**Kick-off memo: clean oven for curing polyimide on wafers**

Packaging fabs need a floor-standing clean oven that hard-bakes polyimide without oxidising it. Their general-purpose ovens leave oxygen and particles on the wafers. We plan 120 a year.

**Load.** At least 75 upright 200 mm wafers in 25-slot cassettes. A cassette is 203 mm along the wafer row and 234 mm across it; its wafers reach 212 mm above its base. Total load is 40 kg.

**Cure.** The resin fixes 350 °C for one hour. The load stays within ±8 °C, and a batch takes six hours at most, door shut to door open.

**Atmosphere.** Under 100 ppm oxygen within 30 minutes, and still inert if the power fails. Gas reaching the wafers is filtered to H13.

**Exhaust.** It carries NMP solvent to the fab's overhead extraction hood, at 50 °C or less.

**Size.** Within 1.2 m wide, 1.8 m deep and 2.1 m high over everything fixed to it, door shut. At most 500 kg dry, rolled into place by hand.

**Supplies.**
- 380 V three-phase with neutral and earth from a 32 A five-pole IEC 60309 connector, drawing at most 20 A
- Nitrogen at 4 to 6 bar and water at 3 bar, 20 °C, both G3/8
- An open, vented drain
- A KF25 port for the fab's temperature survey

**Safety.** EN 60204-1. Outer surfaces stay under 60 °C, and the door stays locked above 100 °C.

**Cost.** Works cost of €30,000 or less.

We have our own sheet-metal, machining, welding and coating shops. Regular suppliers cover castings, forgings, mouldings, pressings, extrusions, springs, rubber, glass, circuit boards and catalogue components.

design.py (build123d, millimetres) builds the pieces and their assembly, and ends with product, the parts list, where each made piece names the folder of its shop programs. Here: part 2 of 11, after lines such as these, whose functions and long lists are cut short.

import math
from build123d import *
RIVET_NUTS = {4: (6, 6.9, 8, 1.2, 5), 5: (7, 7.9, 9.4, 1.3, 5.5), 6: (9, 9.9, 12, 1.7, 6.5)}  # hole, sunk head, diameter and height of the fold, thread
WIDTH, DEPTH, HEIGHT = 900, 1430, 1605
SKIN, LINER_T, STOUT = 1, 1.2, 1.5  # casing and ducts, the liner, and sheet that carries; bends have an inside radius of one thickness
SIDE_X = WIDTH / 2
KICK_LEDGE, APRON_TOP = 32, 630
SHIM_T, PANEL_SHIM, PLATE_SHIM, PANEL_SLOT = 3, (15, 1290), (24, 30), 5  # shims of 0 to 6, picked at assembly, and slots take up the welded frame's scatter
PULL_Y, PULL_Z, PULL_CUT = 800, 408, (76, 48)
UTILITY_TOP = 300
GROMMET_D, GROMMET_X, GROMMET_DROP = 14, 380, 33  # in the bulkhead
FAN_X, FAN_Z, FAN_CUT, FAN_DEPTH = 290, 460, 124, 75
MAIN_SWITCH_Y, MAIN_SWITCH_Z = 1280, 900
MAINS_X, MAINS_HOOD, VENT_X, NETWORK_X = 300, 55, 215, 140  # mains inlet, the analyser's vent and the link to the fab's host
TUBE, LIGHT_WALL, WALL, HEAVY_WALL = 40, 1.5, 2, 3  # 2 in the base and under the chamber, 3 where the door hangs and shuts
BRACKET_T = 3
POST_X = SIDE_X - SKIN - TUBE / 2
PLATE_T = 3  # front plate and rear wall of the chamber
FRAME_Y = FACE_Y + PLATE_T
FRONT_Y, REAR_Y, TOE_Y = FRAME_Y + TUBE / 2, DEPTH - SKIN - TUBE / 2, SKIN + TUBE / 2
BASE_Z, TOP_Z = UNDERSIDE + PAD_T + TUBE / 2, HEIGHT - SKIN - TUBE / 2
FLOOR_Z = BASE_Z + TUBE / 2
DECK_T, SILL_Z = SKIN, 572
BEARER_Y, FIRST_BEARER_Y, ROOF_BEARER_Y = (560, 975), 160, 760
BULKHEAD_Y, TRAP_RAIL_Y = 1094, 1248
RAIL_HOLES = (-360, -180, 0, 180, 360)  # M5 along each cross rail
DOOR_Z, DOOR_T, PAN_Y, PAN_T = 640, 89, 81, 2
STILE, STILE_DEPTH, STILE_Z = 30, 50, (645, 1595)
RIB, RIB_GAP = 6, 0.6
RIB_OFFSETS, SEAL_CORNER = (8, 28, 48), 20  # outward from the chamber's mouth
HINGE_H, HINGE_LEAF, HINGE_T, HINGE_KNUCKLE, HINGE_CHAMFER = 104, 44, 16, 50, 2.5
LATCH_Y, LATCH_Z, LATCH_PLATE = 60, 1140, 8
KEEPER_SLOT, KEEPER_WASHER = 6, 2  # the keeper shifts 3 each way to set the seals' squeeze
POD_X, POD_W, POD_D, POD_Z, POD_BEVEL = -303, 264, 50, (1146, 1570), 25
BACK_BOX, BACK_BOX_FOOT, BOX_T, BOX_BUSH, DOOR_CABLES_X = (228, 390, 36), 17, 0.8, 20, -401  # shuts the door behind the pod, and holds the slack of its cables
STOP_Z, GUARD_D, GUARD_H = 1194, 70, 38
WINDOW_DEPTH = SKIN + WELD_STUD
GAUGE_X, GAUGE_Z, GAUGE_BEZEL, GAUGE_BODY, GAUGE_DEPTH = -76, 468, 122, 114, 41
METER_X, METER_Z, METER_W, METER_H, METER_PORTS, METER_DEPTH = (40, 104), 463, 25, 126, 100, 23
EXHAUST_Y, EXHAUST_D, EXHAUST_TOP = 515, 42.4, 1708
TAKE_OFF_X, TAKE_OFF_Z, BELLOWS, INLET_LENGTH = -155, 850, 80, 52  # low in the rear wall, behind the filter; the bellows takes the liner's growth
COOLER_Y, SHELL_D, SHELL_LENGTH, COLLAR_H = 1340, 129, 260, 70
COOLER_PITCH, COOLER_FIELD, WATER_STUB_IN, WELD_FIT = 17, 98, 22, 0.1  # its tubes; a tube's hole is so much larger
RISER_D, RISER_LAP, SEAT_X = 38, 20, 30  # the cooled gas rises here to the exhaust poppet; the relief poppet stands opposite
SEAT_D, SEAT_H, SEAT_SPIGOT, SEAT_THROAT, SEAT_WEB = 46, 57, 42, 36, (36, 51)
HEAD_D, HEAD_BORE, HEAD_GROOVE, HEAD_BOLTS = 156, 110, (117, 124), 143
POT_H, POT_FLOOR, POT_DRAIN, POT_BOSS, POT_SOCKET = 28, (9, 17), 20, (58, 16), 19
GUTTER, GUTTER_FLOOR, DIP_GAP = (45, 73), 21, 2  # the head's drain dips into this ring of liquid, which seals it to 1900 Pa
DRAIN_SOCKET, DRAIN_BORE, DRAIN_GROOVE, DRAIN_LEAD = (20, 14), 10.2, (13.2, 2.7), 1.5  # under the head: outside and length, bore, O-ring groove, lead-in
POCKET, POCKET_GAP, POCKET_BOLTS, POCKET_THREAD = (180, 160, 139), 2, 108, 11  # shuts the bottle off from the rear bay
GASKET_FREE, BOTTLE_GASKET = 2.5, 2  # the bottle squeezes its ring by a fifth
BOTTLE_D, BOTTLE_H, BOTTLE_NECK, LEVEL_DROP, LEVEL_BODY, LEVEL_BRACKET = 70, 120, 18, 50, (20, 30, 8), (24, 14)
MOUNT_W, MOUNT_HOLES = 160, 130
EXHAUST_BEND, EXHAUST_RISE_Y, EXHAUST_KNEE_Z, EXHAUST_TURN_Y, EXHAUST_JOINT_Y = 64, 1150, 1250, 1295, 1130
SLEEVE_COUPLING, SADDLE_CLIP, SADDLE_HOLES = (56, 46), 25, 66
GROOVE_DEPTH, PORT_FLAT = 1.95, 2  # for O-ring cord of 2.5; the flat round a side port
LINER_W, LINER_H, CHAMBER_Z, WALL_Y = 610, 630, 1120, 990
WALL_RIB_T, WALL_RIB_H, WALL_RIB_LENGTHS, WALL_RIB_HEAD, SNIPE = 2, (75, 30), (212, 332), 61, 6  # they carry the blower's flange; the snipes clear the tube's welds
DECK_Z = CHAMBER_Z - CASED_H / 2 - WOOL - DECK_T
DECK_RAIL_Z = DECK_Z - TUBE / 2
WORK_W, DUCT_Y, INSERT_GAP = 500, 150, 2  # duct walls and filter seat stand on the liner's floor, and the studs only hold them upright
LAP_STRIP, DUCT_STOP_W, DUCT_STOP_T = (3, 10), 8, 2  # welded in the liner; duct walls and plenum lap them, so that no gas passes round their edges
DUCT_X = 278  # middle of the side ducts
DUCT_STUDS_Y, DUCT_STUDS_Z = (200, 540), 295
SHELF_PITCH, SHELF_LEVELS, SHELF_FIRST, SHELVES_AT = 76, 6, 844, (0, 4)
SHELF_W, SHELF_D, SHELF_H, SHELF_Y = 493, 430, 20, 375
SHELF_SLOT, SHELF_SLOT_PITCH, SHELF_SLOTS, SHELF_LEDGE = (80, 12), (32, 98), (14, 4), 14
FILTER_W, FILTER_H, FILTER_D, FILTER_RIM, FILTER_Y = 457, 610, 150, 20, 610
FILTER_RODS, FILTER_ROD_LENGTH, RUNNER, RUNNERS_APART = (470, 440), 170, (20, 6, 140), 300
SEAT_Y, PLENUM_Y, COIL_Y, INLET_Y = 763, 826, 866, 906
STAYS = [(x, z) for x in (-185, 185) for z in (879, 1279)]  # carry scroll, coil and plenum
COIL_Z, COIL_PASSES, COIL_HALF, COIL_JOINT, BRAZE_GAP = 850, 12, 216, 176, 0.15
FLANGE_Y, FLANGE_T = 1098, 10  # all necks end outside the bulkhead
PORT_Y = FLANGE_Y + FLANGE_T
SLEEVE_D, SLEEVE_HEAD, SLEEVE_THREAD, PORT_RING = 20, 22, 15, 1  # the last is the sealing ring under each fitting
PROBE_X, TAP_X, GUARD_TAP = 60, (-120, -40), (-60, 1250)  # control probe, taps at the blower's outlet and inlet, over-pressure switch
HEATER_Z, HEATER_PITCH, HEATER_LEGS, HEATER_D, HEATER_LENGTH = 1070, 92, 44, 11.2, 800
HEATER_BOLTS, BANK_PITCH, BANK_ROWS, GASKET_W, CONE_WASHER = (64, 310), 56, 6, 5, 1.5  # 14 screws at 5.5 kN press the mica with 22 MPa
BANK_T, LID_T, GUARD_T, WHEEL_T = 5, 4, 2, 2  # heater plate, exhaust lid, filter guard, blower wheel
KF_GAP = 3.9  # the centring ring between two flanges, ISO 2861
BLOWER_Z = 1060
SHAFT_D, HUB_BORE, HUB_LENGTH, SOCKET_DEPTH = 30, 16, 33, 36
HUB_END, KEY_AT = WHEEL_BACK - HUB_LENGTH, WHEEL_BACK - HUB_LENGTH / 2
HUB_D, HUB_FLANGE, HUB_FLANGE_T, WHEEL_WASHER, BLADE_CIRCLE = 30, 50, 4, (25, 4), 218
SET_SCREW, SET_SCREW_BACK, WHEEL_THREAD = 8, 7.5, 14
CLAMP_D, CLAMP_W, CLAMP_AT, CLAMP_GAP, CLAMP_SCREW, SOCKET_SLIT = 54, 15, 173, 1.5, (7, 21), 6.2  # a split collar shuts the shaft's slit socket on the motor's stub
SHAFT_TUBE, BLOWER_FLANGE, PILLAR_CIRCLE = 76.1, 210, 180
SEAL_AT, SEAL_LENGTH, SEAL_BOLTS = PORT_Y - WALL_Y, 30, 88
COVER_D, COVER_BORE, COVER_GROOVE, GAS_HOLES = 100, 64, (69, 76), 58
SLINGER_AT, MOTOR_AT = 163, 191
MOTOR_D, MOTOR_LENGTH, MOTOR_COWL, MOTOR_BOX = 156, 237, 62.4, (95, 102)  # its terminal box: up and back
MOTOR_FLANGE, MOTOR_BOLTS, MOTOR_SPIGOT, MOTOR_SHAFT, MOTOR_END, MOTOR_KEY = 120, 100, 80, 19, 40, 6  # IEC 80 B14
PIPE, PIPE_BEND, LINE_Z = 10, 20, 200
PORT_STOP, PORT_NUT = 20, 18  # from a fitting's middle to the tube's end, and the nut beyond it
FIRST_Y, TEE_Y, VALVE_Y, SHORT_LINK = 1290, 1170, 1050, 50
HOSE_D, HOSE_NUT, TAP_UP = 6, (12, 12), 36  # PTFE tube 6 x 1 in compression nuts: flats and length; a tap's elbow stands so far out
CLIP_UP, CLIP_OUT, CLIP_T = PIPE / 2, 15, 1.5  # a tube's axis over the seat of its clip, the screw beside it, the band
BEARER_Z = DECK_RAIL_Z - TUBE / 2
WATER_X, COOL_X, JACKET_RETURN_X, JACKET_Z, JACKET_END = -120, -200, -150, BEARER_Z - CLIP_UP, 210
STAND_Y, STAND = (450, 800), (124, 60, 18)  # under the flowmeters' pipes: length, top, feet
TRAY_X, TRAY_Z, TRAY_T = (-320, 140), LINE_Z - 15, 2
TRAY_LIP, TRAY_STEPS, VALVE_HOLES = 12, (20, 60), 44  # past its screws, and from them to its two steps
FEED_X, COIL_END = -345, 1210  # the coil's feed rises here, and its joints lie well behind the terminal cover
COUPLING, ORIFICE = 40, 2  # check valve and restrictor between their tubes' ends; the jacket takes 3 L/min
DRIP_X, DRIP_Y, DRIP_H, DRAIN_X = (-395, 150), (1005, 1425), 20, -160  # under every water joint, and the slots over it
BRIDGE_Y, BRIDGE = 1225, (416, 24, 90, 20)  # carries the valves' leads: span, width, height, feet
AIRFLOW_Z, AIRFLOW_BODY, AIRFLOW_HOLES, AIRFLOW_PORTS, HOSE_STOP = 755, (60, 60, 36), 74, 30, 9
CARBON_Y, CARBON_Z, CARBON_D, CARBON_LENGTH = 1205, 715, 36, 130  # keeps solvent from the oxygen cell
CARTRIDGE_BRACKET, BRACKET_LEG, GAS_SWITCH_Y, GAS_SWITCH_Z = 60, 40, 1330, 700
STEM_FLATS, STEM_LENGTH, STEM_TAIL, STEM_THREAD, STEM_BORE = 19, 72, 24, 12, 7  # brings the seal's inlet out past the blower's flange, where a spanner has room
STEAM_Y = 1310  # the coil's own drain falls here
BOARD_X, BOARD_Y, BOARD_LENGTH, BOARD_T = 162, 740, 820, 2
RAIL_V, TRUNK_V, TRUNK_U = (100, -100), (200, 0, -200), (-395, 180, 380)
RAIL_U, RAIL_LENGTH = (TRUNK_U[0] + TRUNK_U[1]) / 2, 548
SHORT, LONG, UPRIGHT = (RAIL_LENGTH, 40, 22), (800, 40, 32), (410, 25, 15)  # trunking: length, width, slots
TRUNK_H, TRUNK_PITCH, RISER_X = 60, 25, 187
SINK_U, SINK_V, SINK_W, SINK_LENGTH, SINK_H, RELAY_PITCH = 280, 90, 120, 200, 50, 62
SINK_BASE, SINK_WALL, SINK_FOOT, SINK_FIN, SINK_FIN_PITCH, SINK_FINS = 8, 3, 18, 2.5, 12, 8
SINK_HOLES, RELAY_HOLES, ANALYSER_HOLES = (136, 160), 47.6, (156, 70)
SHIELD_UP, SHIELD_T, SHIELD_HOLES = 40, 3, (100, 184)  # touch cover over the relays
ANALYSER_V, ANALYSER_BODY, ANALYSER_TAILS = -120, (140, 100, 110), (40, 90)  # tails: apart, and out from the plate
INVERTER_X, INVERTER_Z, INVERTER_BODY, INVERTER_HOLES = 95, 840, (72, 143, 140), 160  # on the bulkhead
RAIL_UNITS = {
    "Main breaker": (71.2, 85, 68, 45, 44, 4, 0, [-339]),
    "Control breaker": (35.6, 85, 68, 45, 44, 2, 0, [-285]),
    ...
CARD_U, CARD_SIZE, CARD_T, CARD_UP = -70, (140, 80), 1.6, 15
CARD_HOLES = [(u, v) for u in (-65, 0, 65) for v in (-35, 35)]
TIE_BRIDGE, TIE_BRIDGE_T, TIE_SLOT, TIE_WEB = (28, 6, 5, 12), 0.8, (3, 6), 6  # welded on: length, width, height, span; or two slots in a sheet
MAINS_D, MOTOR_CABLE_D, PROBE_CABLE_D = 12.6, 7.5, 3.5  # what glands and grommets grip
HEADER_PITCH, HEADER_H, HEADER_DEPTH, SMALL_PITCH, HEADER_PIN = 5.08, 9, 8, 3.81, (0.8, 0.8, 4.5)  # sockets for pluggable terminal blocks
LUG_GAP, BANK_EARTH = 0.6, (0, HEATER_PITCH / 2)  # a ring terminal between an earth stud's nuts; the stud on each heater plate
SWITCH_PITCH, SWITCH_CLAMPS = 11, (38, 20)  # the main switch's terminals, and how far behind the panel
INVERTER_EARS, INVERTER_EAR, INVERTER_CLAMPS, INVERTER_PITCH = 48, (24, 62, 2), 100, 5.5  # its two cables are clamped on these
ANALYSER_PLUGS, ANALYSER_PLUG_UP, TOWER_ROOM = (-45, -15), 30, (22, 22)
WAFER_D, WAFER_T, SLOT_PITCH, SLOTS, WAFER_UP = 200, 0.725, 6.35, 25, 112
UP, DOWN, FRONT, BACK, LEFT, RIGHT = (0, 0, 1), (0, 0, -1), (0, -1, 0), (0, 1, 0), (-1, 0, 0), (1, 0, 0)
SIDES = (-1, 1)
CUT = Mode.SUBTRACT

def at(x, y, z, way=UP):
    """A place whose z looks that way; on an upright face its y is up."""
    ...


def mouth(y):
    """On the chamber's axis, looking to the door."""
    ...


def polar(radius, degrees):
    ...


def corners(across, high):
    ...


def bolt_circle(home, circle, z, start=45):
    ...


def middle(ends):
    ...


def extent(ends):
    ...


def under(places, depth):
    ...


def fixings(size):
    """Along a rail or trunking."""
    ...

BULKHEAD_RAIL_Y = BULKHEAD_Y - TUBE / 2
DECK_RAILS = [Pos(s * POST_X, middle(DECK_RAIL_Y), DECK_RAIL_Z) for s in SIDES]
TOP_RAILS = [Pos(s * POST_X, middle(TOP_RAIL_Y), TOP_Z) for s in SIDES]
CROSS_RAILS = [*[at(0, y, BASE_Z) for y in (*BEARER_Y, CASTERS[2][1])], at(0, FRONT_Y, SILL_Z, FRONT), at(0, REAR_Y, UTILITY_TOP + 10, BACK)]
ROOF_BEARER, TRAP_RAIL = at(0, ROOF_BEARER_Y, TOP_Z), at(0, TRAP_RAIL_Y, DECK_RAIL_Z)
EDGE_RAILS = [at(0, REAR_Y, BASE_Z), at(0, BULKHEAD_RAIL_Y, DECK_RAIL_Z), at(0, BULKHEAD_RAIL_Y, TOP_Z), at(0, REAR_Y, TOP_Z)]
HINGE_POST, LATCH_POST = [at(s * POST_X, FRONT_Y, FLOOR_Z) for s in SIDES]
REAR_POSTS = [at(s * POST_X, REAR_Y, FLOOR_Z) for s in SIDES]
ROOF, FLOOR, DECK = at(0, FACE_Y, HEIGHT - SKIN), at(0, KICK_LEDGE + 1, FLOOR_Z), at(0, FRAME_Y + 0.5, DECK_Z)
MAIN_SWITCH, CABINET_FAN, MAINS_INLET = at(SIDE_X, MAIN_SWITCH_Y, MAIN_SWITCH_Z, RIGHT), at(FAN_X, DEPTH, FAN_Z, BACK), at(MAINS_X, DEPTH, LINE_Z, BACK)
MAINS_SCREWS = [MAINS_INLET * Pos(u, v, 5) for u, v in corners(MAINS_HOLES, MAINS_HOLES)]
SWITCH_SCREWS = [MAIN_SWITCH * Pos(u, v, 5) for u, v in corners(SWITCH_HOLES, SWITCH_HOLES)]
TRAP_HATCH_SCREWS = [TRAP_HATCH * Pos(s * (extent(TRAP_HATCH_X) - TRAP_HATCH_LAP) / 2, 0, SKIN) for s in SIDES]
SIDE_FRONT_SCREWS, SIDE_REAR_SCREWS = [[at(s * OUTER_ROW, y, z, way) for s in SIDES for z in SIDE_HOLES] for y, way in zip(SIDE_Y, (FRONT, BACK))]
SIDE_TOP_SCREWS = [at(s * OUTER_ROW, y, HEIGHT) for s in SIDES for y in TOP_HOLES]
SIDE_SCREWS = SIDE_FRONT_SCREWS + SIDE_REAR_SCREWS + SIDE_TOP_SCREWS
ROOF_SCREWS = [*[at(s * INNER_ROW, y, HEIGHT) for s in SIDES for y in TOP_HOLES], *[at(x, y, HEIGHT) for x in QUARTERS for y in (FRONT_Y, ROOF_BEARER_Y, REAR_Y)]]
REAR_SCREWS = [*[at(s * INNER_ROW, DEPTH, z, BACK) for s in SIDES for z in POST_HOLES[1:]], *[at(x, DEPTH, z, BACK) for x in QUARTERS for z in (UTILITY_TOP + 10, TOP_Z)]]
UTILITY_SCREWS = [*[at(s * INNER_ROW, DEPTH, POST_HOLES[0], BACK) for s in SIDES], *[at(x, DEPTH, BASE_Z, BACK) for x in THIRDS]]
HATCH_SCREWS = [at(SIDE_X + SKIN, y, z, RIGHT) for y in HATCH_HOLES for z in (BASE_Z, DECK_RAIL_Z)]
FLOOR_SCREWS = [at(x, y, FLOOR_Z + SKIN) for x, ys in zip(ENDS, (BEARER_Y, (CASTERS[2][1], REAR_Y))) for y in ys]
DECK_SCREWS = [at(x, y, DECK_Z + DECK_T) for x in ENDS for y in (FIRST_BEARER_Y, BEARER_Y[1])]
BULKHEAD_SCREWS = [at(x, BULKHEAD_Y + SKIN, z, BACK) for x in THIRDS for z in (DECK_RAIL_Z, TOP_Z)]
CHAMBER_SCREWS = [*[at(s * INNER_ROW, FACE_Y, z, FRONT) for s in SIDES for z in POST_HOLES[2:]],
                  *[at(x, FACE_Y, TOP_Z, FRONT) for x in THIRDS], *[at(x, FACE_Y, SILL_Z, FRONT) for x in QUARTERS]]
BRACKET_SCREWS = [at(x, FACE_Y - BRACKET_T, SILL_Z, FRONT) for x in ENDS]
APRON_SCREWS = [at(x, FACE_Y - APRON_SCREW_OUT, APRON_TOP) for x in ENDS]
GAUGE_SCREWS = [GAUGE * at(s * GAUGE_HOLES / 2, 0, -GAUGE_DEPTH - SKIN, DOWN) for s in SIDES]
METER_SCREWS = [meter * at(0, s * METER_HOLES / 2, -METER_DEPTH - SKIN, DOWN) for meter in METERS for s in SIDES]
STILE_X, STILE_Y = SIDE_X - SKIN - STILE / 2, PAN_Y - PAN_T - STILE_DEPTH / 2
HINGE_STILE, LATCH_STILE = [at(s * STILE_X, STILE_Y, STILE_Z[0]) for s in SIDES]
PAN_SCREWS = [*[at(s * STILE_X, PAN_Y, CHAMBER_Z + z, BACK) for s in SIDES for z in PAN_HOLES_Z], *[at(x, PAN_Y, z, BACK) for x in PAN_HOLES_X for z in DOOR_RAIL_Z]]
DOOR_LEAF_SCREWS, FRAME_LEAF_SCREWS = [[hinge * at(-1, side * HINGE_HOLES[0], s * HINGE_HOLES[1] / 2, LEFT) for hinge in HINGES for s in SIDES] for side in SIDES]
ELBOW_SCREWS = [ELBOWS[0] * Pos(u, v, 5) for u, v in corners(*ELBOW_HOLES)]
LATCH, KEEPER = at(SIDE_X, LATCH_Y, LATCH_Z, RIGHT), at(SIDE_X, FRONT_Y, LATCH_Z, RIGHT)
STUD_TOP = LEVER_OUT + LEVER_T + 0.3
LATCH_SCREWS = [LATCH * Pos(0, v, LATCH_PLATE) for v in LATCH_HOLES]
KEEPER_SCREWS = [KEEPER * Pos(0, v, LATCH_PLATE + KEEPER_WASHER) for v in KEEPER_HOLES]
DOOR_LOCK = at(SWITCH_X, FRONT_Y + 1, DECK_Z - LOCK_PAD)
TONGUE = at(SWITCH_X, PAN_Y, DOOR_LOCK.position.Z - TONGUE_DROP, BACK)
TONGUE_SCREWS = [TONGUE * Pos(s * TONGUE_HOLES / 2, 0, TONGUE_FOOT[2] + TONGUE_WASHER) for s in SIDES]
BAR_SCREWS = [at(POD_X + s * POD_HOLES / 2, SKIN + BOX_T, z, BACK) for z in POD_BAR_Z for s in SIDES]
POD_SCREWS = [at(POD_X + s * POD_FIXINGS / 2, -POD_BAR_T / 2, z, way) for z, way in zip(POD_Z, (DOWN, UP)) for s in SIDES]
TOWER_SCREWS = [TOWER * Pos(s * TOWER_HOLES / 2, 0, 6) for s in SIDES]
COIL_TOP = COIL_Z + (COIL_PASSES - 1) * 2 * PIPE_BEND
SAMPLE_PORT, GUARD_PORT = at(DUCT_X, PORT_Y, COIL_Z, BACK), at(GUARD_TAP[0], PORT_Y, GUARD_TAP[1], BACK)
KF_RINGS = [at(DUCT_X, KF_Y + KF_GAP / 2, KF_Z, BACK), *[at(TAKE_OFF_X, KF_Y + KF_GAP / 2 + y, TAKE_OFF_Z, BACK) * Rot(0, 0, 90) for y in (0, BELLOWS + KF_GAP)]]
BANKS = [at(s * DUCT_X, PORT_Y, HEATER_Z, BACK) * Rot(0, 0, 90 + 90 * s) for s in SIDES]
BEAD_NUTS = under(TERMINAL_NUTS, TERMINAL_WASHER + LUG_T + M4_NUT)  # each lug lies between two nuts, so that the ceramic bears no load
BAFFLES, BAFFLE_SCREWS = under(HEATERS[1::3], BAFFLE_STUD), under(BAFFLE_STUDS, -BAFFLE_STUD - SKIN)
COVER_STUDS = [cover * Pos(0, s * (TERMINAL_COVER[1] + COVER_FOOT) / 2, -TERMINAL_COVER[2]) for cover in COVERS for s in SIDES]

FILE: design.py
BANK_HOLES = [*[(s * HEATER_BOLTS[0] / 2, (k - (BANK_ROWS - 1) / 2) * BANK_PITCH) for s in SIDES for k in range(BANK_ROWS)], *[(0, s * HEATER_BOLTS[1] / 2) for s in SIDES]]
BANK_SCREWS = [bank * Pos(u, v, BANK_T + 1 + CONE_WASHER) for bank in BANKS for u, v in BANK_HOLES]
NECK_LENGTH = FLANGE_Y - WALL_Y - PLATE_T
HEATER_NECKS = [bank * Pos(0, 0, -FLANGE_T - NECK_LENGTH) * Rot(0, 0, turn) for bank in BANKS for turn in (0, 180)]
DUCT_WALLS = [Pos(0, DUCT_Y, CHAMBER_Z - INSERT_GAP) * Rot(0, turn, 0) * Pos(WORK_W / 2, 0, 0) for turn in (180, 0)]
DUCT_SCREWS = [at(s * WORK_W / 2, y, CHAMBER_Z + k * DUCT_STUDS_Z, (-s, 0, 0)) for s in SIDES for y in DUCT_STUDS_Y for k in SIDES]
STRIP_Y = (DUCT_Y + SKIN + DUCT_STOP_T, PLENUM_Y)
DUCT_STRIPS = [at(s * (WORK_W / 2 + SKIN + LAP_STRIP[0] / 2), middle(STRIP_Y), CHAMBER_Z + LINER_H / 2) for s in SIDES]
PLENUM_STRIP = at(0, PLENUM_Y + LAP_STRIP[0] / 2, CHAMBER_Z + LINER_H / 2) * Rot(0, 0, 90)
DUCT_STOPS = [at(0, STRIP_Y[0] - DUCT_STOP_T / 2, CHAMBER_Z, way) for way in (BACK, FRONT)]
FILTER_NUTS = [mouth(FILTER_Y - GUARD_T - CONE_WASHER) * Pos(u, v) for u, v in corners(*FILTER_RODS)]
SHELF_RAILS = [Pos(0, SHELF_Y, SHELF_FIRST + k * SHELF_PITCH) * Rot(0, 0, turn) * Pos(WORK_W / 2, 0, 0) for turn in (180, 0) for k in range(SHELF_LEVELS)]
SHELVES = [at(0, SHELF_Y, SHELF_FIRST + k * SHELF_PITCH + SHELF_H) for k in SHELVES_AT]
SHELF_RIBS = [shelf * at(0, s * SHELF_SLOT_PITCH[1], -STOUT, DOWN) for shelf in SHELVES for s in SIDES]
WAFERS = [shelf * at(k * SLOT_PITCH, 0, WAFER_UP, RIGHT) for shelf in SHELVES for k in range(-12, 13, 6)]

HEADER = at(TAKE_OFF_X, COOLER_Y, TAKE_OFF_Z - COLLAR_H / 2)
SHELL, SEAT_PLATE, HEAD = [HEADER * Pos(0, 0, z) for z in (-PLATE_T - SHELL_LENGTH, COLLAR_H + FLANGE_T, COLLAR_H + FLANGE_T + LID_T)]
SUMP, LID = SHELL * Pos(0, 0, -LID_T), HEAD * Pos(0, 0, COLLAR_H + FLANGE_T)
POT, FLANGES = SUMP * Pos(0, 0, -FLANGE_T), [LID, SEAT_PLATE, SUMP]  # lid, head and pot unbolt, and a rod then passes every tube
COOLER_GRID = [((column + row % 2 / 2) * COOLER_PITCH, row * polar(COOLER_PITCH, 60)[1]) for row in range(-3, 4) for column in range(-3, 4)]
COOLER_HOLES = [(x, y) for x, y in COOLER_GRID if math.hypot(x, y) < COOLER_FIELD / 2 and math.hypot(x - SEAT_X, y) > (RISER_D + COOLER_PITCH) / 2]
DIP_AT = (0, 2 * polar(COOLER_PITCH, 60)[1])  # on the side away from the hot inlet
COOLER_TUBES = [hole for hole in COOLER_HOLES if math.dist(hole, DIP_AT) > PIPE]
DIP_TUBE, DIP_SOCKET = POT * Pos(*DIP_AT, DIP_GAP - GUTTER_FLOOR), SEAT_PLATE * Pos(*DIP_AT, -DRAIN_SOCKET[1] / 2)
COOLER_INLET = KF_RINGS[2] * Pos(0, 0, KF_GAP / 2)
WATER_STUBS = [SHELL * at(0, 2 * WALL - SHELL_D / 2, z, FRONT) for z in (WATER_STUB_IN, SHELL_LENGTH - WATER_STUB_IN)]  # in, out
POPPET_SEATS = [HEAD * Pos(s * SEAT_X, 0) for s in (1, -1)]  # exhaust, relief
POPPETS, LID_SCREWS = under(POPPET_SEATS, -SEAT_H), [screw for flange in FLANGES for screw in bolt_circle(flange, HEAD_BOLTS, LID_T)]
BOTTLE = POT * Pos(0, 0, POT_SOCKET - POT_H - POT_BOSS[1] - BOTTLE_GASKET - BOTTLE_NECK)
LEVEL_SENSOR = BOTTLE * at(BOTTLE_D / 2 + 2 + LEVEL_BODY[2], 0, -LEVEL_DROP, LEFT)
BOTTLE_POCKET = at(TAKE_OFF_X, DEPTH - SKIN - POCKET_GAP - POCKET[2], POT.position.Z - POT_H - POCKET[1] / 2, FRONT)
POCKET_SCREWS = [hole * at(0, 0, 0, DOWN) for hole in bolt_circle(POT, POCKET_BOLTS, -POT_H - BOX_T)[1::2]]
POCKET_GROMMET = at(TAKE_OFF_X + POCKET[0] / 2, COOLER_Y, LEVEL_SENSOR.position.Z - LEVEL_BODY[1] - GROMMET_D, RIGHT)
MOUNT = at(TAKE_OFF_X, COOLER_Y, DECK_Z)
MOUNT_SCREWS = [at(TAKE_OFF_X + s * MOUNT_HOLES / 2, TRAP_RAIL_Y, DECK_Z + PLATE_T) for s in SIDES]
EXHAUST_Z, OUTLET_Z = TOP_Z - (TUBE + EXHAUST_D) / 2, HEAD.position.Z + COLLAR_H / 2
EXHAUST_PIPE = [(TAKE_OFF_X, COOLER_Y - SHELL_D / 2 + 7, OUTLET_Z), (TAKE_OFF_X, EXHAUST_RISE_Y, OUTLET_Z), (TAKE_OFF_X, EXHAUST_RISE_Y, EXHAUST_KNEE_Z),
                (0, EXHAUST_TURN_Y, EXHAUST_Z), (0, EXHAUST_JOINT_Y, EXHAUST_Z)]
EXHAUST_STUB = [EXHAUST_PIPE[-1], (0, EXHAUST_Y, EXHAUST_Z), (0, EXHAUST_Y, EXHAUST_TOP)]
STUB_CLIP = ROOF_BEARER * at(0, 0, -TUBE / 2, DOWN)
STUB_SCREWS = [STUB_CLIP * Pos(s * SADDLE_HOLES / 2, 0, CLIP_T) for s in SIDES]

BLOWER = at(0, WALL_Y, BLOWER_Z, BACK)
SCROLL_AT = at(0, WALL_Y, BLOWER_Z, FRONT)
WALL_RIBS = [BLOWER * Rot(0, 0, turn) * Pos(SHAFT_TUBE / 2, 0, PLATE_T) for turn in (90, 180, 270, 0)]  # the long one first
CROSS_RIBS = [at(s * (SHAFT_TUBE / 2 + WALL_RIB_LENGTHS[0] + WALL_RIB_T / 2), WALL_Y + PLATE_T, CHAMBER_Z, RIGHT) for s in SIDES]
MOTOR = at(0, WALL_Y + MOTOR_AT, BLOWER_Z, FRONT)
SEAL_SCREWS = bolt_circle(BLOWER, SEAL_BOLTS, SEAL_AT + SEAL_LENGTH)
SEAL_DISCS = [BLOWER * at(0, 0, SEAL_AT), BLOWER * at(0, 0, SEAL_AT + SEAL_LENGTH - 4, DOWN)]
PILLARS, PILLAR_SCREWS = bolt_circle(BLOWER, PILLAR_CIRCLE, SEAL_AT), bolt_circle(BLOWER, PILLAR_CIRCLE, MOTOR_AT)
MOTOR_SCREWS = bolt_circle(MOTOR, MOTOR_BOLTS, FLANGE_T)
MOTOR_GLAND = MOTOR * at(47, MOTOR_BOX[0] + 2, -MOTOR_BOX[1], RIGHT)
WHEEL_SCREW = BLOWER * at(0, 0, HUB_END - WHEEL_WASHER[1], DOWN)
SLINGER_SCREW = at(0, WALL_Y + SLINGER_AT - SET_SCREW_BACK, BLOWER_Z - SHAFT_D / 2 - SET_SCREW, DOWN)
CLAMP_HALVES = [BLOWER * Pos(0, 0, CLAMP_AT) * Rot(0, 0, turn) for turn in (0, 180)]
CLAMP_SCREWS = [half * at(*CLAMP_SCREW, 0, RIGHT) for half in CLAMP_HALVES]
SEAL_INLET = at(0, PORT_Y + SEAL_LENGTH / 2, BLOWER_Z - COVER_D / 2 + PORT_FLAT, DOWN)

PURGE_X, HOLD_X = METER_X
METER_STOP_Y = WINDOW_DEPTH + METER_DEPTH + PORT_STOP
METER_IN_Z, METER_OUT_Z = METER_Z - METER_PORTS / 2, METER_Z + METER_PORTS / 2
LINK = FIRST_Y - TEE_Y - 2 * PORT_STOP
MIX_Y = METER_STOP_Y + LINK + PORT_STOP
TRAY = at(middle(TRAY_X), BEARER_Y[1], FLOOR_Z + SKIN)
TRAY_SCREWS = [at(x, BEARER_Y[1], FLOOR_Z + SKIN + TRAY_T) for x in RAIL_HOLES[1:3]]
TRAY_STUDS = [at(x, REAR_Y, FLOOR_Z + 2 * SKIN) for x in RAIL_HOLES[1:3]]  # welded, so that the drip pan has no hole
BLOW_X, FEED_Y = 2 * PURGE_X - HOLD_X, TRAP_RAIL_Y + TUBE / 2 + CLIP_UP
COIL_RESTRICTOR = at(COOL_X, FEED_Y, LINE_Z + 3 * PIPE_BEND)
BLOW_Z = COIL_RESTRICTOR.position.Z + COUPLING + SHORT_LINK + PORT_STOP
BLOW_CHECK = at(COOL_X, FEED_Y - PORT_STOP - SHORT_LINK, BLOW_Z, FRONT)
CHECK_VALVE = at(-DUCT_X, FIRST_Y - PORT_STOP - SHORT_LINK - COUPLING, LINE_Z, BACK)
REGULATOR, FLOW_SWITCH = at(PURGE_X, FIRST_Y, LINE_Z), at(-DUCT_X, CHECK_VALVE.position.Y - SHORT_LINK - PORT_STOP, LINE_Z)
GAS_SWITCH = at(0, GAS_SWITCH_Y, GAS_SWITCH_Z) * Rot(0, 0, 180)
GAS_ELBOW = at(0, SEAL_INLET.position.Y, SEAL_INLET.position.Z - PORT_RING - STEM_LENGTH - STEM_TAIL - PORT_STOP)
PRESSURE_SWITCH, REGULATOR_GAUGE = GAUGE_PORTS = [REGULATOR * at(s * 15, 0, 2, (s, 0, 0)) for s in SIDES]
GAS_FILTER, STRAINER = [at(x, FIRST_Y + PORT_STOP, LINE_Z, BACK) for x in (PURGE_X, WATER_X)]
VALVES = [at(PURGE_X, VALVE_Y, LINE_Z), at(BLOW_X, VALVE_Y, LINE_Z), at(COOL_X, TEE_Y, LINE_Z) * Rot(0, 0, 180)]  # purge, blow-out, cooling
OPEN_VALVES = [at(HOLD_X, VALVE_Y, LINE_Z), at(WATER_X, FIRST_Y, LINE_Z)]  # hold, water: open without power

VALVE_SCREWS = [unit * Pos(s * VALVE_HOLES / 2, 0, -12) for unit in (*VALVES, *OPEN_VALVES, REGULATOR, FLOW_SWITCH) for s in SIDES]
GAS_CROSS = at(PURGE_X, TEE_Y, LINE_Z) * Rot(0, 90, 0)
TEES = [at(COOL_X, FEED_Y, BLOW_Z, FRONT), at(PURGE_X, MIX_Y, METER_OUT_Z) * Rot(0, 90, 0), at(WATER_X, TEE_Y, LINE_Z)]
UNIONS = [WATER_STUBS[1] * Pos(0, 0, SHORT_LINK + 5), *[at(-DUCT_X, COIL_END + 5, z, BACK) for z in (COIL_TOP, COIL_Z)]]
RESTRICTOR = WATER_STUBS[0] * Pos(0, 0, SHORT_LINK)
SHORT_LINKS = [*WATER_STUBS, *under([CHECK_VALVE, BLOW_CHECK], SHORT_LINK), COIL_RESTRICTOR * Pos(0, 0, COUPLING)]
INLETS = [at(x, DEPTH, LINE_Z, BACK) for x in (PURGE_X, WATER_X, -DUCT_X, FEED_X)]  # nitrogen, water, its return, the coil's drain
COCK = INLETS[0] * Pos(0, 0, 14)
LINKS = [*[at(PURGE_X, y + PORT_STOP, LINE_Z, BACK) for y in (VALVE_Y, TEE_Y)], at(WATER_X, TEE_Y + PORT_STOP, LINE_Z, BACK),
         at(PURGE_X, METER_STOP_Y, METER_OUT_Z, BACK)]
BRANCHES = [at(PURGE_X + PORT_STOP, TEE_Y, LINE_Z), at(PURGE_X + PORT_STOP, MIX_Y, METER_OUT_Z), at(PURGE_X - PORT_STOP, TEE_Y, LINE_Z) * Rot(0, 180, 0)]
CARBON = at(DUCT_X, CARBON_Y, CARBON_Z)
DRIP, LEAK_SENSOR = at(middle(DRIP_X), middle(DRIP_Y), FLOOR_Z + SKIN, DOWN), at(TRAY_X[0] - 40, BRIDGE_Y, FLOOR_Z + 2 * SKIN)
CABLE_BRIDGE = at(middle(TRAY_X), BRIDGE_Y, TRAY_Z)
BRIDGE_SCREWS = [CABLE_BRIDGE * Pos(s * (BRIDGE[0] / 2 + 12), 0, TRAY_T) for s in SIDES]
AIRFLOW = at(TAP_X[1] - AIRFLOW_PORTS / 2, BULKHEAD_Y + SKIN, AIRFLOW_Z, BACK)
AIRFLOW_STUDS = [AIRFLOW * Pos(0, s * AIRFLOW_HOLES / 2) for s in SIDES]
SWITCH_ELBOW, HOSE_TEE = AIRFLOW_TAPS = [AIRFLOW * Pos(s * AIRFLOW_PORTS / 2, 0, AIRFLOW_BODY[2]) for s in SIDES]  # low, high
HOSE_Y = PORT_Y + PORT_RING + TAP_UP
TEE_UP = HOSE_Y - HOSE_TEE.position.Y
STANDS = [at(middle(METER_X), y, FLOOR_Z + SKIN) for y in STAND_Y]
DECK_CLIPS = [*[at(x, y, BEARER_Z, DOWN) * Rot(0, 0, turn) for x, turn in ((WATER_X, 0), (JACKET_RETURN_X, 180), (0, 0)) for y in BEARER_Y],
              at(FEED_X, FEED_Y - CLIP_UP, DECK_RAIL_Z, BACK), at(0, TRAP_RAIL_Y, BEARER_Z, DOWN)]
FLOOR_CLIPS = [at(x, y, LINE_Z - CLIP_UP) * Rot(0, 0, turn) for x, turn in zip(METER_X, (0, 180)) for y in STAND_Y]
CLIP_SCREWS = [clip * Pos(CLIP_OUT, 0, CLIP_T) for clip in DECK_CLIPS + FLOOR_CLIPS]

# Corners of each pipe's middle line, in the way of the flow
JACKET_Y, JACKET_X, JACKET_V = FRAME_Y + PIPE / 2, LINER_W / 2 + RIB_OFFSETS[1] + RIB / 2, LINER_H / 2 + RIB_OFFSETS[1] + RIB / 2
JACKET = [(WATER_X, JACKET_END, JACKET_Z), (WATER_X, JACKET_Y, JACKET_Z), (WATER_X, JACKET_Y, CHAMBER_Z - JACKET_V),
          *[(a * JACKET_X, JACKET_Y, CHAMBER_Z + b * JACKET_V) for a, b in ((1, -1), (1, 1), (-1, 1), (-1, -1))],
          (JACKET_RETURN_X, JACKET_Y, CHAMBER_Z - JACKET_V), (JACKET_RETURN_X, JACKET_Y, JACKET_Z), (JACKET_RETURN_X, JACKET_END, JACKET_Z)]
HAIRPIN, RETURN_BEND = ([(0, 0, 0), (x, 0, 0), (x, 0, -2 * PIPE_BEND), (0, 0, -2 * PIPE_BEND)] for x in (COIL_JOINT + COIL_HALF, COIL_JOINT - COIL_HALF))
COIL_TAIL = [(-COIL_JOINT, COIL_Y, COIL_Z), (-DUCT_X, COIL_Y, COIL_Z), (-DUCT_X, COIL_END, COIL_Z)]
BRANCH = [(PURGE_X + PORT_STOP, TEE_Y, LINE_Z), (HOLD_X, TEE_Y, LINE_Z), (HOLD_X, VALVE_Y + PORT_STOP, LINE_Z)]
METER_PIPE = [(PURGE_X, VALVE_Y - PORT_STOP, LINE_Z), (PURGE_X, 250, LINE_Z), (PURGE_X, 250, METER_IN_Z), (PURGE_X, METER_STOP_Y, METER_IN_Z)]
GAS_FEED = [(PURGE_X, MIX_Y + PORT_STOP, METER_OUT_Z), (PURGE_X, 300, METER_OUT_Z), (0, 300, JACKET_Z),
            (0, GAS_SWITCH_Y, JACKET_Z), (0, GAS_SWITCH_Y, GAS_SWITCH_Z)]
GAS_HOSE = [(0, GAS_SWITCH_Y, GAS_SWITCH_Z + COUPLING), *[(0, y, GAS_ELBOW.position.Z) for y in (GAS_SWITCH_Y, GAS_ELBOW.position.Y + PORT_STOP)]]
STUB_END_Y, (WATER_IN_Z, WATER_OUT_Z) = RESTRICTOR.position.Y, [stub.position.Z for stub in WATER_STUBS]
COOLER_FEED = [(WATER_X, TEE_Y, LINE_Z + PORT_STOP), (WATER_X, TEE_Y, BLOW_Z), (TAKE_OFF_X, STUB_END_Y - COUPLING - SHORT_LINK, WATER_IN_Z), (TAKE_OFF_X, STUB_END_Y - COUPLING, WATER_IN_Z)]
JACKET_FEED = [(TAKE_OFF_X, STUB_END_Y - 10, WATER_OUT_Z), (TAKE_OFF_X, TEE_Y, WATER_OUT_Z), (WATER_X, TEE_Y, JACKET_Z), JACKET[0]]
DROP_Y = FLOW_SWITCH.position.Y - PORT_STOP - SHORT_LINK
JACKET_DRAIN = [JACKET[-1], (JACKET_RETURN_X, DROP_Y, JACKET_Z), (-DUCT_X, DROP_Y, JACKET_Z), (-DUCT_X, DROP_Y, LINE_Z), (-DUCT_X, DROP_Y + SHORT_LINK, LINE_Z)]
WATER_TURN = [(WATER_X, TEE_Y - PORT_STOP, LINE_Z), (WATER_X, TEE_Y - 90, LINE_Z), (COOL_X, TEE_Y - 90, LINE_Z), (COOL_X, TEE_Y - PORT_STOP, LINE_Z)]
COIL_ELBOW = [(COOL_X, TEE_Y + PORT_STOP, LINE_Z), (COOL_X, FEED_Y, LINE_Z), (COOL_X, FEED_Y, COIL_RESTRICTOR.position.Z)]
COIL_FEED = [(COOL_X, FEED_Y, BLOW_Z + PORT_STOP), *[(x, FEED_Y, BLOW_Z + PORT_STOP + SHORT_LINK) for x in (COOL_X, FEED_X)],
             *[(x, FEED_Y, COIL_TOP) for x in (FEED_X, -DUCT_X)], (-DUCT_X, COIL_END + 10, COIL_TOP)]
BLOW_PIPE = [(BLOW_X, VALVE_Y - PORT_STOP, LINE_Z), *[(x, VALVE_Y - PORT_STOP - SHORT_LINK, z) for x, z in ((BLOW_X, LINE_Z), (BLOW_X, BLOW_Z), (COOL_X, BLOW_Z))],
             (COOL_X, BLOW_CHECK.position.Y - COUPLING, BLOW_Z)]
COIL_DRAIN = [(-DUCT_X, COIL_END + 10, COIL_Z), (-DUCT_X, STEAM_Y, COIL_Z), (FEED_X, STEAM_Y, COIL_Z), (FEED_X, STEAM_Y, LINE_Z), (FEED_X, FIRST_Y + PORT_STOP + LINK, LINE_Z)]

BOARD_Z = (FLOOR_Z + SKIN, BEARER_Z)
BOARD = at(BOARD_X, BOARD_Y, middle(BOARD_Z), RIGHT)
BOARD_SCREWS = [place for y in BEARER_Y for place in (at(RAIL_HOLES[3], y, BOARD_Z[0] + BOARD_T), at(RAIL_HOLES[3], y, BOARD_Z[1] - SHIM_T - BOARD_T, DOWN))]
PLATE_SHIMS = under(BOARD_SCREWS[1::2], BOARD_T + SHIM_T)
DIN_RAILS, SHORT_TRUNKS = [BOARD * Pos(RAIL_U, v) for v in RAIL_V], [BOARD * Pos(RAIL_U, v) for v in TRUNK_V[:2]]
LOW_TRUNK = BOARD * Pos(middle(TRUNK_U[::2]), TRUNK_V[2])
RISER = at(RISER_X, BULKHEAD_Y + SKIN, HEATER_Z + TRUNK_PITCH / 2, BACK) * Rot(0, 0, 90)
UPRIGHTS = [BOARD * Pos(u, TRUNK_PITCH) * Rot(0, 0, 90) for u in TRUNK_U]
TRUNKS = {"top": (SHORT_TRUNKS[0], SHORT), "middle": (SHORT_TRUNKS[1], SHORT), "low": (LOW_TRUNK, LONG),
          "front": (UPRIGHTS[0], UPRIGHT), "inner": (UPRIGHTS[1], UPRIGHT), "rear": (UPRIGHTS[2], UPRIGHT), "riser": (RISER, LONG)}
RAIL_SCREWS = [*[rail * hole * Pos(0, 0, 1) for rail in DIN_RAILS for hole in fixings(SHORT)],
               *[trunk * hole * Pos(0, 0, 2) for name, (trunk, size) in TRUNKS.items() if name != "riser" for hole in fixings(size)]]
RISER_STUDS = [RISER * hole for hole in fixings(LONG)]
INVERTER = at(INVERTER_X, BULKHEAD_Y + SKIN, INVERTER_Z, BACK)
INVERTER_STUDS = [INVERTER * Pos(0, s * INVERTER_HOLES / 2) for s in SIDES]
BULKHEAD_STUDS = COVER_STUDS + RISER_STUDS + AIRFLOW_STUDS + INVERTER_STUDS
ON_RAIL = {name: [BOARD * Pos(u, RAIL_V[rail], 2) for u in places] for name, (*_, rail, places) in RAIL_UNITS.items()}
CARD = BOARD * Pos(CARD_U, RAIL_V[1], CARD_UP)
CARD_SCREWS = [CARD * Pos(u, v, CARD_T) for u, v in CARD_HOLES]
CARD_POSTS = under(CARD_SCREWS, CARD_T + CARD_UP)
SINK, ANALYSER = BOARD * Pos(SINK_U, SINK_V, 0), BOARD * Pos(SINK_U, ANALYSER_V, 0)
RELAYS = [SINK * Pos(0, k * RELAY_PITCH, SINK_H) for k in (-1, 0, 1)]
RELAY_SCREWS = [relay * Pos(s * RELAY_HOLES / 2, 0, 3) for relay in RELAYS for s in SIDES]
SINK_SCREWS = [SINK * Pos(u, v, SINK_WALL) for u, v in corners(*SINK_HOLES)]
SHIELD = SINK * Pos(0, 0, SINK_H + SHIELD_UP)
SHIELD_SCREWS = [SHIELD * Pos(u, v, SHIELD_T) for u, v in corners(*SHIELD_HOLES)]
SHIELD_POSTS = under(SHIELD_SCREWS, SHIELD_T + SHIELD_UP)
ANALYSER_SCREWS = [ANALYSER * Pos(u, v, 3) for u, v in corners(*ANALYSER_HOLES)]
UNIT_SCREWS = SINK_SCREWS + ANALYSER_SCREWS
SAMPLE_OUT, SAMPLE_IN = [ANALYSER * at(ANALYSER_BODY[0] / 2, s * ANALYSER_TAILS[0] / 2, ANALYSER_TAILS[1], RIGHT) for s in SIDES]
EARTH_STUDS = [at(MAINS_X, 1200, FLOOR_Z + SKIN), at(POD_X + 60, SKIN, STOP_Z, BACK), at(SIDE_X - SKIN, MAIN_SWITCH_Y - 100, MAIN_SWITCH_Z, LEFT),
               at(MAINS_X + 70, DEPTH - SKIN, LINE_Z, FRONT), at(240, BULKHEAD_Y + SKIN, 1470, BACK), at(SKIN - SIDE_X, 300, LINE_Z, RIGHT), at(-MAINS_X, 60, APRON_TOP - SKIN, DOWN),
               at(GROMMET_X, MAIN_SWITCH_Y - 100, HEIGHT - SKIN, DOWN), at(MAINS_X + 70, DEPTH - SKIN, UTILITY_TOP + 60, FRONT), at(SIDE_X, 1200, PULL_Z, LEFT),
               *[bank * Pos(*BANK_EARTH, BANK_T + 1 + SKIN) for bank in BANKS]]
EARTH_SEATS = [*EARTH_STUDS[:-len(BANKS)], *under(EARTH_STUDS[-len(BANKS):], SKIN)]  # clinched through a sheet, or welded on a heater plate
LOCK_SOCKET, GAS_SOCKET = DOOR_LOCK * at(120, 0, -43, DOWN), PRESSURE_SWITCH * Pos(0, 0, 45)
GUARD_SOCKET, AIRFLOW_SOCKET = GUARD_PORT * at(-25, 0, PORT_RING + 31, LEFT), AIRFLOW * at(-AIRFLOW_BODY[0] / 2, -20, 18, LEFT)
FAN_SOCKET, HOST_SOCKET = CABINET_FAN * at(50, 55, -FAN_DEPTH - HEADER_DEPTH - 2, DOWN), ON_RAIL["Controller"][0] * Pos(-35, -15, RAIL_UNITS["Controller"][2] + 5.5)
ANALYSER_SOCKETS = [ANALYSER * at(u, ANALYSER_BODY[1] / 2, ANALYSER_PLUG_UP, BACK) for u in ANALYSER_PLUGS]
SWITCH_TERMINALS = [[MAIN_SWITCH * Pos(k * SWITCH_PITCH, s * 30, -SWITCH_CLAMPS[0]) for k in range(2, -3, -1)] for s in (1, -1)]  # line, load: L1, L2, L3, N, PE
SWITCH_EARTH = SWITCH_TERMINALS[1][-1] * Pos(0, 0, extent(SWITCH_CLAMPS[::-1]))
INVERTER_ROWS = [INVERTER * at(s * INVERTER_EARS / 2, -INVERTER_BODY[1] / 2, INVERTER_CLAMPS, FRONT) for s in SIDES]  # supply, motor
INVERTER_CONTROL = INVERTER * at(0, INVERTER_BODY[1] / 2, 35, BACK)

# Tie points; each bundle runs along the y of its place
ACROSS, BAY_Y, CLIMB_X, PATCH_X, FLOOR_TOP = Rot(0, 0, 90), BULKHEAD_Y + SKIN, -200, 260, FLOOR_Z + SKIN
FEED_Z, SWITCHES_Z, GUARD_Z, CROSSING_Z, SIGNAL_Z = [HEATER_Z + slot * TRUNK_PITCH for slot in (-11, -14, 7, 14, 16)]  # level with slots of the riser
FEED_V, MOTOR_CABLE_X = 237, 149  # the feed runs over the trunking; the motor's cable rises beside the inverter
TIE_BRIDGES = {
    "sill": ("Cross rail-4", [at(x, FRONT_Y + TUBE / 2, SILL_Z, BACK) * ACROSS for x in (-270, -90, 120)]),
    "lock": ("Cross rail-4", [at(212, FRONT_Y + 1, SILL_Z + TUBE / 2) * ACROSS]),
    "toe": ("Cross rail-4", [at(-MAINS_X, FRONT_Y, SILL_Z - TUBE / 2, DOWN)]),
    "bearer 1": ("Edge rail-2", [at(GAUGE_X, BULKHEAD_RAIL_Y, BEARER_Z, DOWN)]),
    "bearer 2": ("Deck bearer-2", [at(GAUGE_X, BEARER_Y[0], BEARER_Z, DOWN)]),
    "top rail": ("Top rail-2", [at(POST_X, y, TOP_Z - TUBE / 2, DOWN) for y in (250, 590, 930)]),
    "post": ("Rear post-2", [at(POST_X - TUBE / 2, REAR_Y, z, LEFT) for z in (470, 700, 930)]),
    "feed": ("Bulkhead-1", [at(390, BAY_Y, FEED_Z - 60, BACK)]),
    "crossing": ("Bulkhead-1", [*[at(x, BAY_Y, CROSSING_Z, BACK) * ACROSS for x in (60, -140)], at(CLIMB_X, BAY_Y, 1230, BACK)]),
    "left probe": ("Bulkhead-1", [at(CLIMB_X - 40, BAY_Y, 1350, BACK), at(-60, BAY_Y, SIGNAL_Z, BACK) * ACROSS]),
    "hoses": ("Bulkhead-1", [at(TAP_X[0], BAY_Y, z, BACK) for z in (1200, 930)]),
    "motor": ("Bulkhead-1", [at(x, BAY_Y, z, BACK) for x, z in ((MOTOR_CABLE_X, 830), (132, 1000))]),
    "top": ("Bulkhead-1", [at(275, BAY_Y, 1520, BACK) * ACROSS]),
    "limiter": ("Bulkhead-1", [at(250, BAY_Y, GUARD_Z + 2 * TRUNK_PITCH, BACK) * ACROSS]),
    "fan": ("Electrical plate-1", [BOARD * Pos(BOARD_LENGTH / 2 - 8, 0)]),
    "stile": ("Hinge stile-1", [at(STILE / 2 - STILE_X, STILE_Y, z, RIGHT) for z in (830, 1060)])}
TIE_SLOTS = {
    "plate": ("Electrical plate-1", [BOARD * Pos(u, FEED_V) * ACROSS for u in (290, 210)]),
    "tray": ("Cable bridge-1", [at(x, BRIDGE_Y, TRAY_Z + BRIDGE[2]) * ACROSS for x in (-240, -160, -80, 20, 100)]),
    "patch": ("Floor-1", [at(PATCH_X, y, FLOOR_TOP) for y in (480, 720, 930, 1170)]),
    "rear earth": ("Floor-1", [at(385, y, FLOOR_TOP) for y in (1210, 1330)]),
    "left earth": ("Floor-1", [at(x, 300, FLOOR_TOP) * ACROSS for x in (130, -60, -250)]),
    "box": ("Back box-1", [at(DOOR_CABLES_X + 5, SKIN + BACK_BOX[2] - BOX_T, 1250, FRONT)]),
    "inverter": ("Inverter-1", [INVERTER * Pos(s * INVERTER_EARS / 2, 8 - INVERTER_BODY[1] / 2 - INVERTER_EAR[1], INVERTER_CLAMPS - MOTOR_CABLE_D / 2) for s in SIDES])}
BRIDGED = [(host, place) for host, places in TIE_BRIDGES.values() for place in places]


# A fastener of one size is one piece, wherever it is used.
STUD_SCREWS, PLENUM_SCREWS = under([LATCH, KEEPER], -STUD_TOP - 1.6), [at(x, PLENUM_Y - SKIN, z, FRONT) for x, z in STAYS]
BAR_HEADS, UNIT_HEADS, WHEEL_HEAD = under(BAR_SCREWS, -1.2), under(UNIT_SCREWS, -0.9), under([WHEEL_SCREW], -2.2)  # on their lock washers
COVER_NUTS = under(COVER_STUDS, -SKIN)
STUD_NUTS = COVER_NUTS + under(RISER_STUDS, -2) + under(AIRFLOW_STUDS + INVERTER_STUDS, -3)
MAINS_NUTS = [screw * at(0, 0, -5 - SKIN, DOWN) for screw in MAINS_SCREWS]
FASTENERS = {
    "M5x16 screw": [*FLOOR_SCREWS, *TRAY_SCREWS, *DECK_SCREWS, *BULKHEAD_SCREWS, *SIDE_SCREWS, *HATCH_SCREWS, *ROOF_SCREWS, *REAR_SCREWS, *UTILITY_SCREWS, *APRON_SCREWS,
                    *PAN_SCREWS, *BAR_HEADS, *CHAMBER_SCREWS, *MOUNT_SCREWS, *CLIP_SCREWS, *STUB_SCREWS, *BOARD_SCREWS],
    "M4x12 screw": [*ELBOW_SCREWS, *POD_SCREWS, *VALVE_SCREWS, *BRIDGE_SCREWS, *RAIL_SCREWS, *UNIT_HEADS, *SWITCH_SCREWS, *MAINS_SCREWS],
    "M6x10 screw": [*STUD_SCREWS, *TRAP_HATCH_SCREWS, *BAFFLE_SCREWS, *PLENUM_SCREWS, *DUCT_SCREWS],
    "M4x16 screw": [*TOWER_SCREWS, *TONGUE_SCREWS], "M4x8 screw": [*GAUGE_SCREWS, *METER_SCREWS, *SHIELD_SCREWS],
    "M6x25 screw": [*FRAME_LEAF_SCREWS, *DOOR_LEAF_SCREWS, *KEEPER_SCREWS], "M6x16 screw": [*BANK_SCREWS, *CLAMP_SCREWS, *WHEEL_HEAD],
    "M5 lock washer": [*BAR_SCREWS, *SEAL_SCREWS], "M4 nut": [*STUD_NUTS, *BEAD_NUTS, *MAINS_NUTS]}

# Rivet nuts lie in the tubes, under what each screw holds.
FRAME_NUTS = [*under(SIDE_FRONT_SCREWS + SIDE_TOP_SCREWS + ROOF_SCREWS + REAR_SCREWS + UTILITY_SCREWS + FLOOR_SCREWS + BULKHEAD_SCREWS, SKIN), *under(HATCH_SCREWS, 2 * SKIN),
              *under(DECK_SCREWS, DECK_T), *under(CHAMBER_SCREWS, PLATE_T), *under(BRACKET_SCREWS, PLATE_T + BRACKET_T), *under(TRAY_SCREWS, SKIN + TRAY_T),
              *under(BOARD_SCREWS[::2], SKIN + BOARD_T), *PLATE_SHIMS, *under(CLIP_SCREWS[:len(DECK_CLIPS)] + STUB_SCREWS, CLIP_T),
              *under(MOUNT_SCREWS, PLATE_T), *under(SIDE_REAR_SCREWS, SKIN + SHIM_T)]
DOOR_NUTS, STAND_NUTS = under(PAN_SCREWS, PAN_T), under(CLIP_SCREWS[len(DECK_CLIPS):], CLIP_T)

POST_NUTS, STILE_NUTS = [[*under(leaf, HINGE_T / 2 + 1 + SKIN), *under(plate, LATCH_PLATE + SKIN)]
                         for leaf, plate in ((FRAME_LEAF_SCREWS, under(KEEPER_SCREWS, KEEPER_WASHER)), (DOOR_LEAF_SCREWS, LATCH_SCREWS))]
BRACKET_NUTS = under(APRON_SCREWS, SKIN)
TOWER_NUTS, TRAY_NUTS, BOARD_NUTS, TONGUE_NUTS = [[screw * Pos(0, 0, -(face.inverse() * screw).position.Z) for screw in screws] for face, screws in (
    (ROOF, TOWER_SCREWS), (CABLE_BRIDGE, VALVE_SCREWS + BRIDGE_SCREWS), (BOARD, RAIL_SCREWS + UNIT_SCREWS), (TONGUE, TONGUE_SCREWS))]


def set_in(wall, nuts):
    """Those of the nuts that grip this wall: the front posts and the door's stiles have the heavy one."""
    tubes = [(home.position, Vector(along), thick) for thick, along, homes in (
        (HEAVY_WALL, UP, (HINGE_POST, LATCH_POST, HINGE_STILE, LATCH_STILE)), (LIGHT_WALL, UP, REAR_POSTS),
        (LIGHT_WALL, BACK, TOP_RAILS + DECK_RAILS), (LIGHT_WALL, RIGHT, (*CROSS_RAILS, *EDGE_RAILS, ROOF_BEARER, TRAP_RAIL))) for home in homes]
    return [nut for nut in nuts if wall == next((thick for foot, along, thick in tubes if (nut.position - foot).cross(along).length < 0.7 * TUBE), WALL)]


NUT_KINDS = {  # thread, grip, those in the cabinet, those in the door
    "Rivet nut": (5, WALL, STAND_NUTS + set_in(WALL, FRAME_NUTS), set_in(WALL, DOOR_NUTS)),
    "Light rivet nut": (5, LIGHT_WALL, set_in(LIGHT_WALL, FRAME_NUTS), []),
    "Post rivet nut": (5, HEAVY_WALL, BRACKET_NUTS + set_in(HEAVY_WALL, FRAME_NUTS), set_in(HEAVY_WALL, DOOR_NUTS)),
    "Small rivet nut": (4, WALL, TOWER_NUTS + TRAY_NUTS + BOARD_NUTS, TONGUE_NUTS),
    "Large rivet nut": (6, HEAVY_WALL, POST_NUTS, STILE_NUTS)}


# ---------------------------------------------------------------- sketches and features that many pieces share


def local(home, plane):
    """A plane of the product, as a piece that stands at home has it."""
    return Plane(home.inverse() * plane.location)


def holes(home, places, d, depth=8):
    """Holes along the screws or fittings at these places, in a piece that stands at home."""
    with Locations(*[home.inverse() * place for place in places]):
        Cylinder(d / 2, 2 * depth, mode=CUT)


def nut_seats(home, places, d=5, reach=TUBE):
    """Countersunk holes for those of these rivet nuts that lie along a tube at home."""
    hole, head, *_ = RIVET_NUTS[d]
    seats = [home.inverse() * place for place in places]
    with Locations(*[seat for seat in seats if sorted(map(abs, seat.position))[1] < reach]):
        CounterSinkHole(hole / 2, head / 2, 2 * WALL, 90)


def tie_slots(home, host):
    """Two slots at each of this copy's tie points; the tie goes round the web between them."""
    places = [home.inverse() * place for copy, places in TIE_SLOTS.values() if copy == host for place in places]
    with Locations(*places), GridLocations(TIE_WEB + TIE_SLOT[0], 1, 2, 1):
        Box(*TIE_SLOT, 6, mode=CUT)
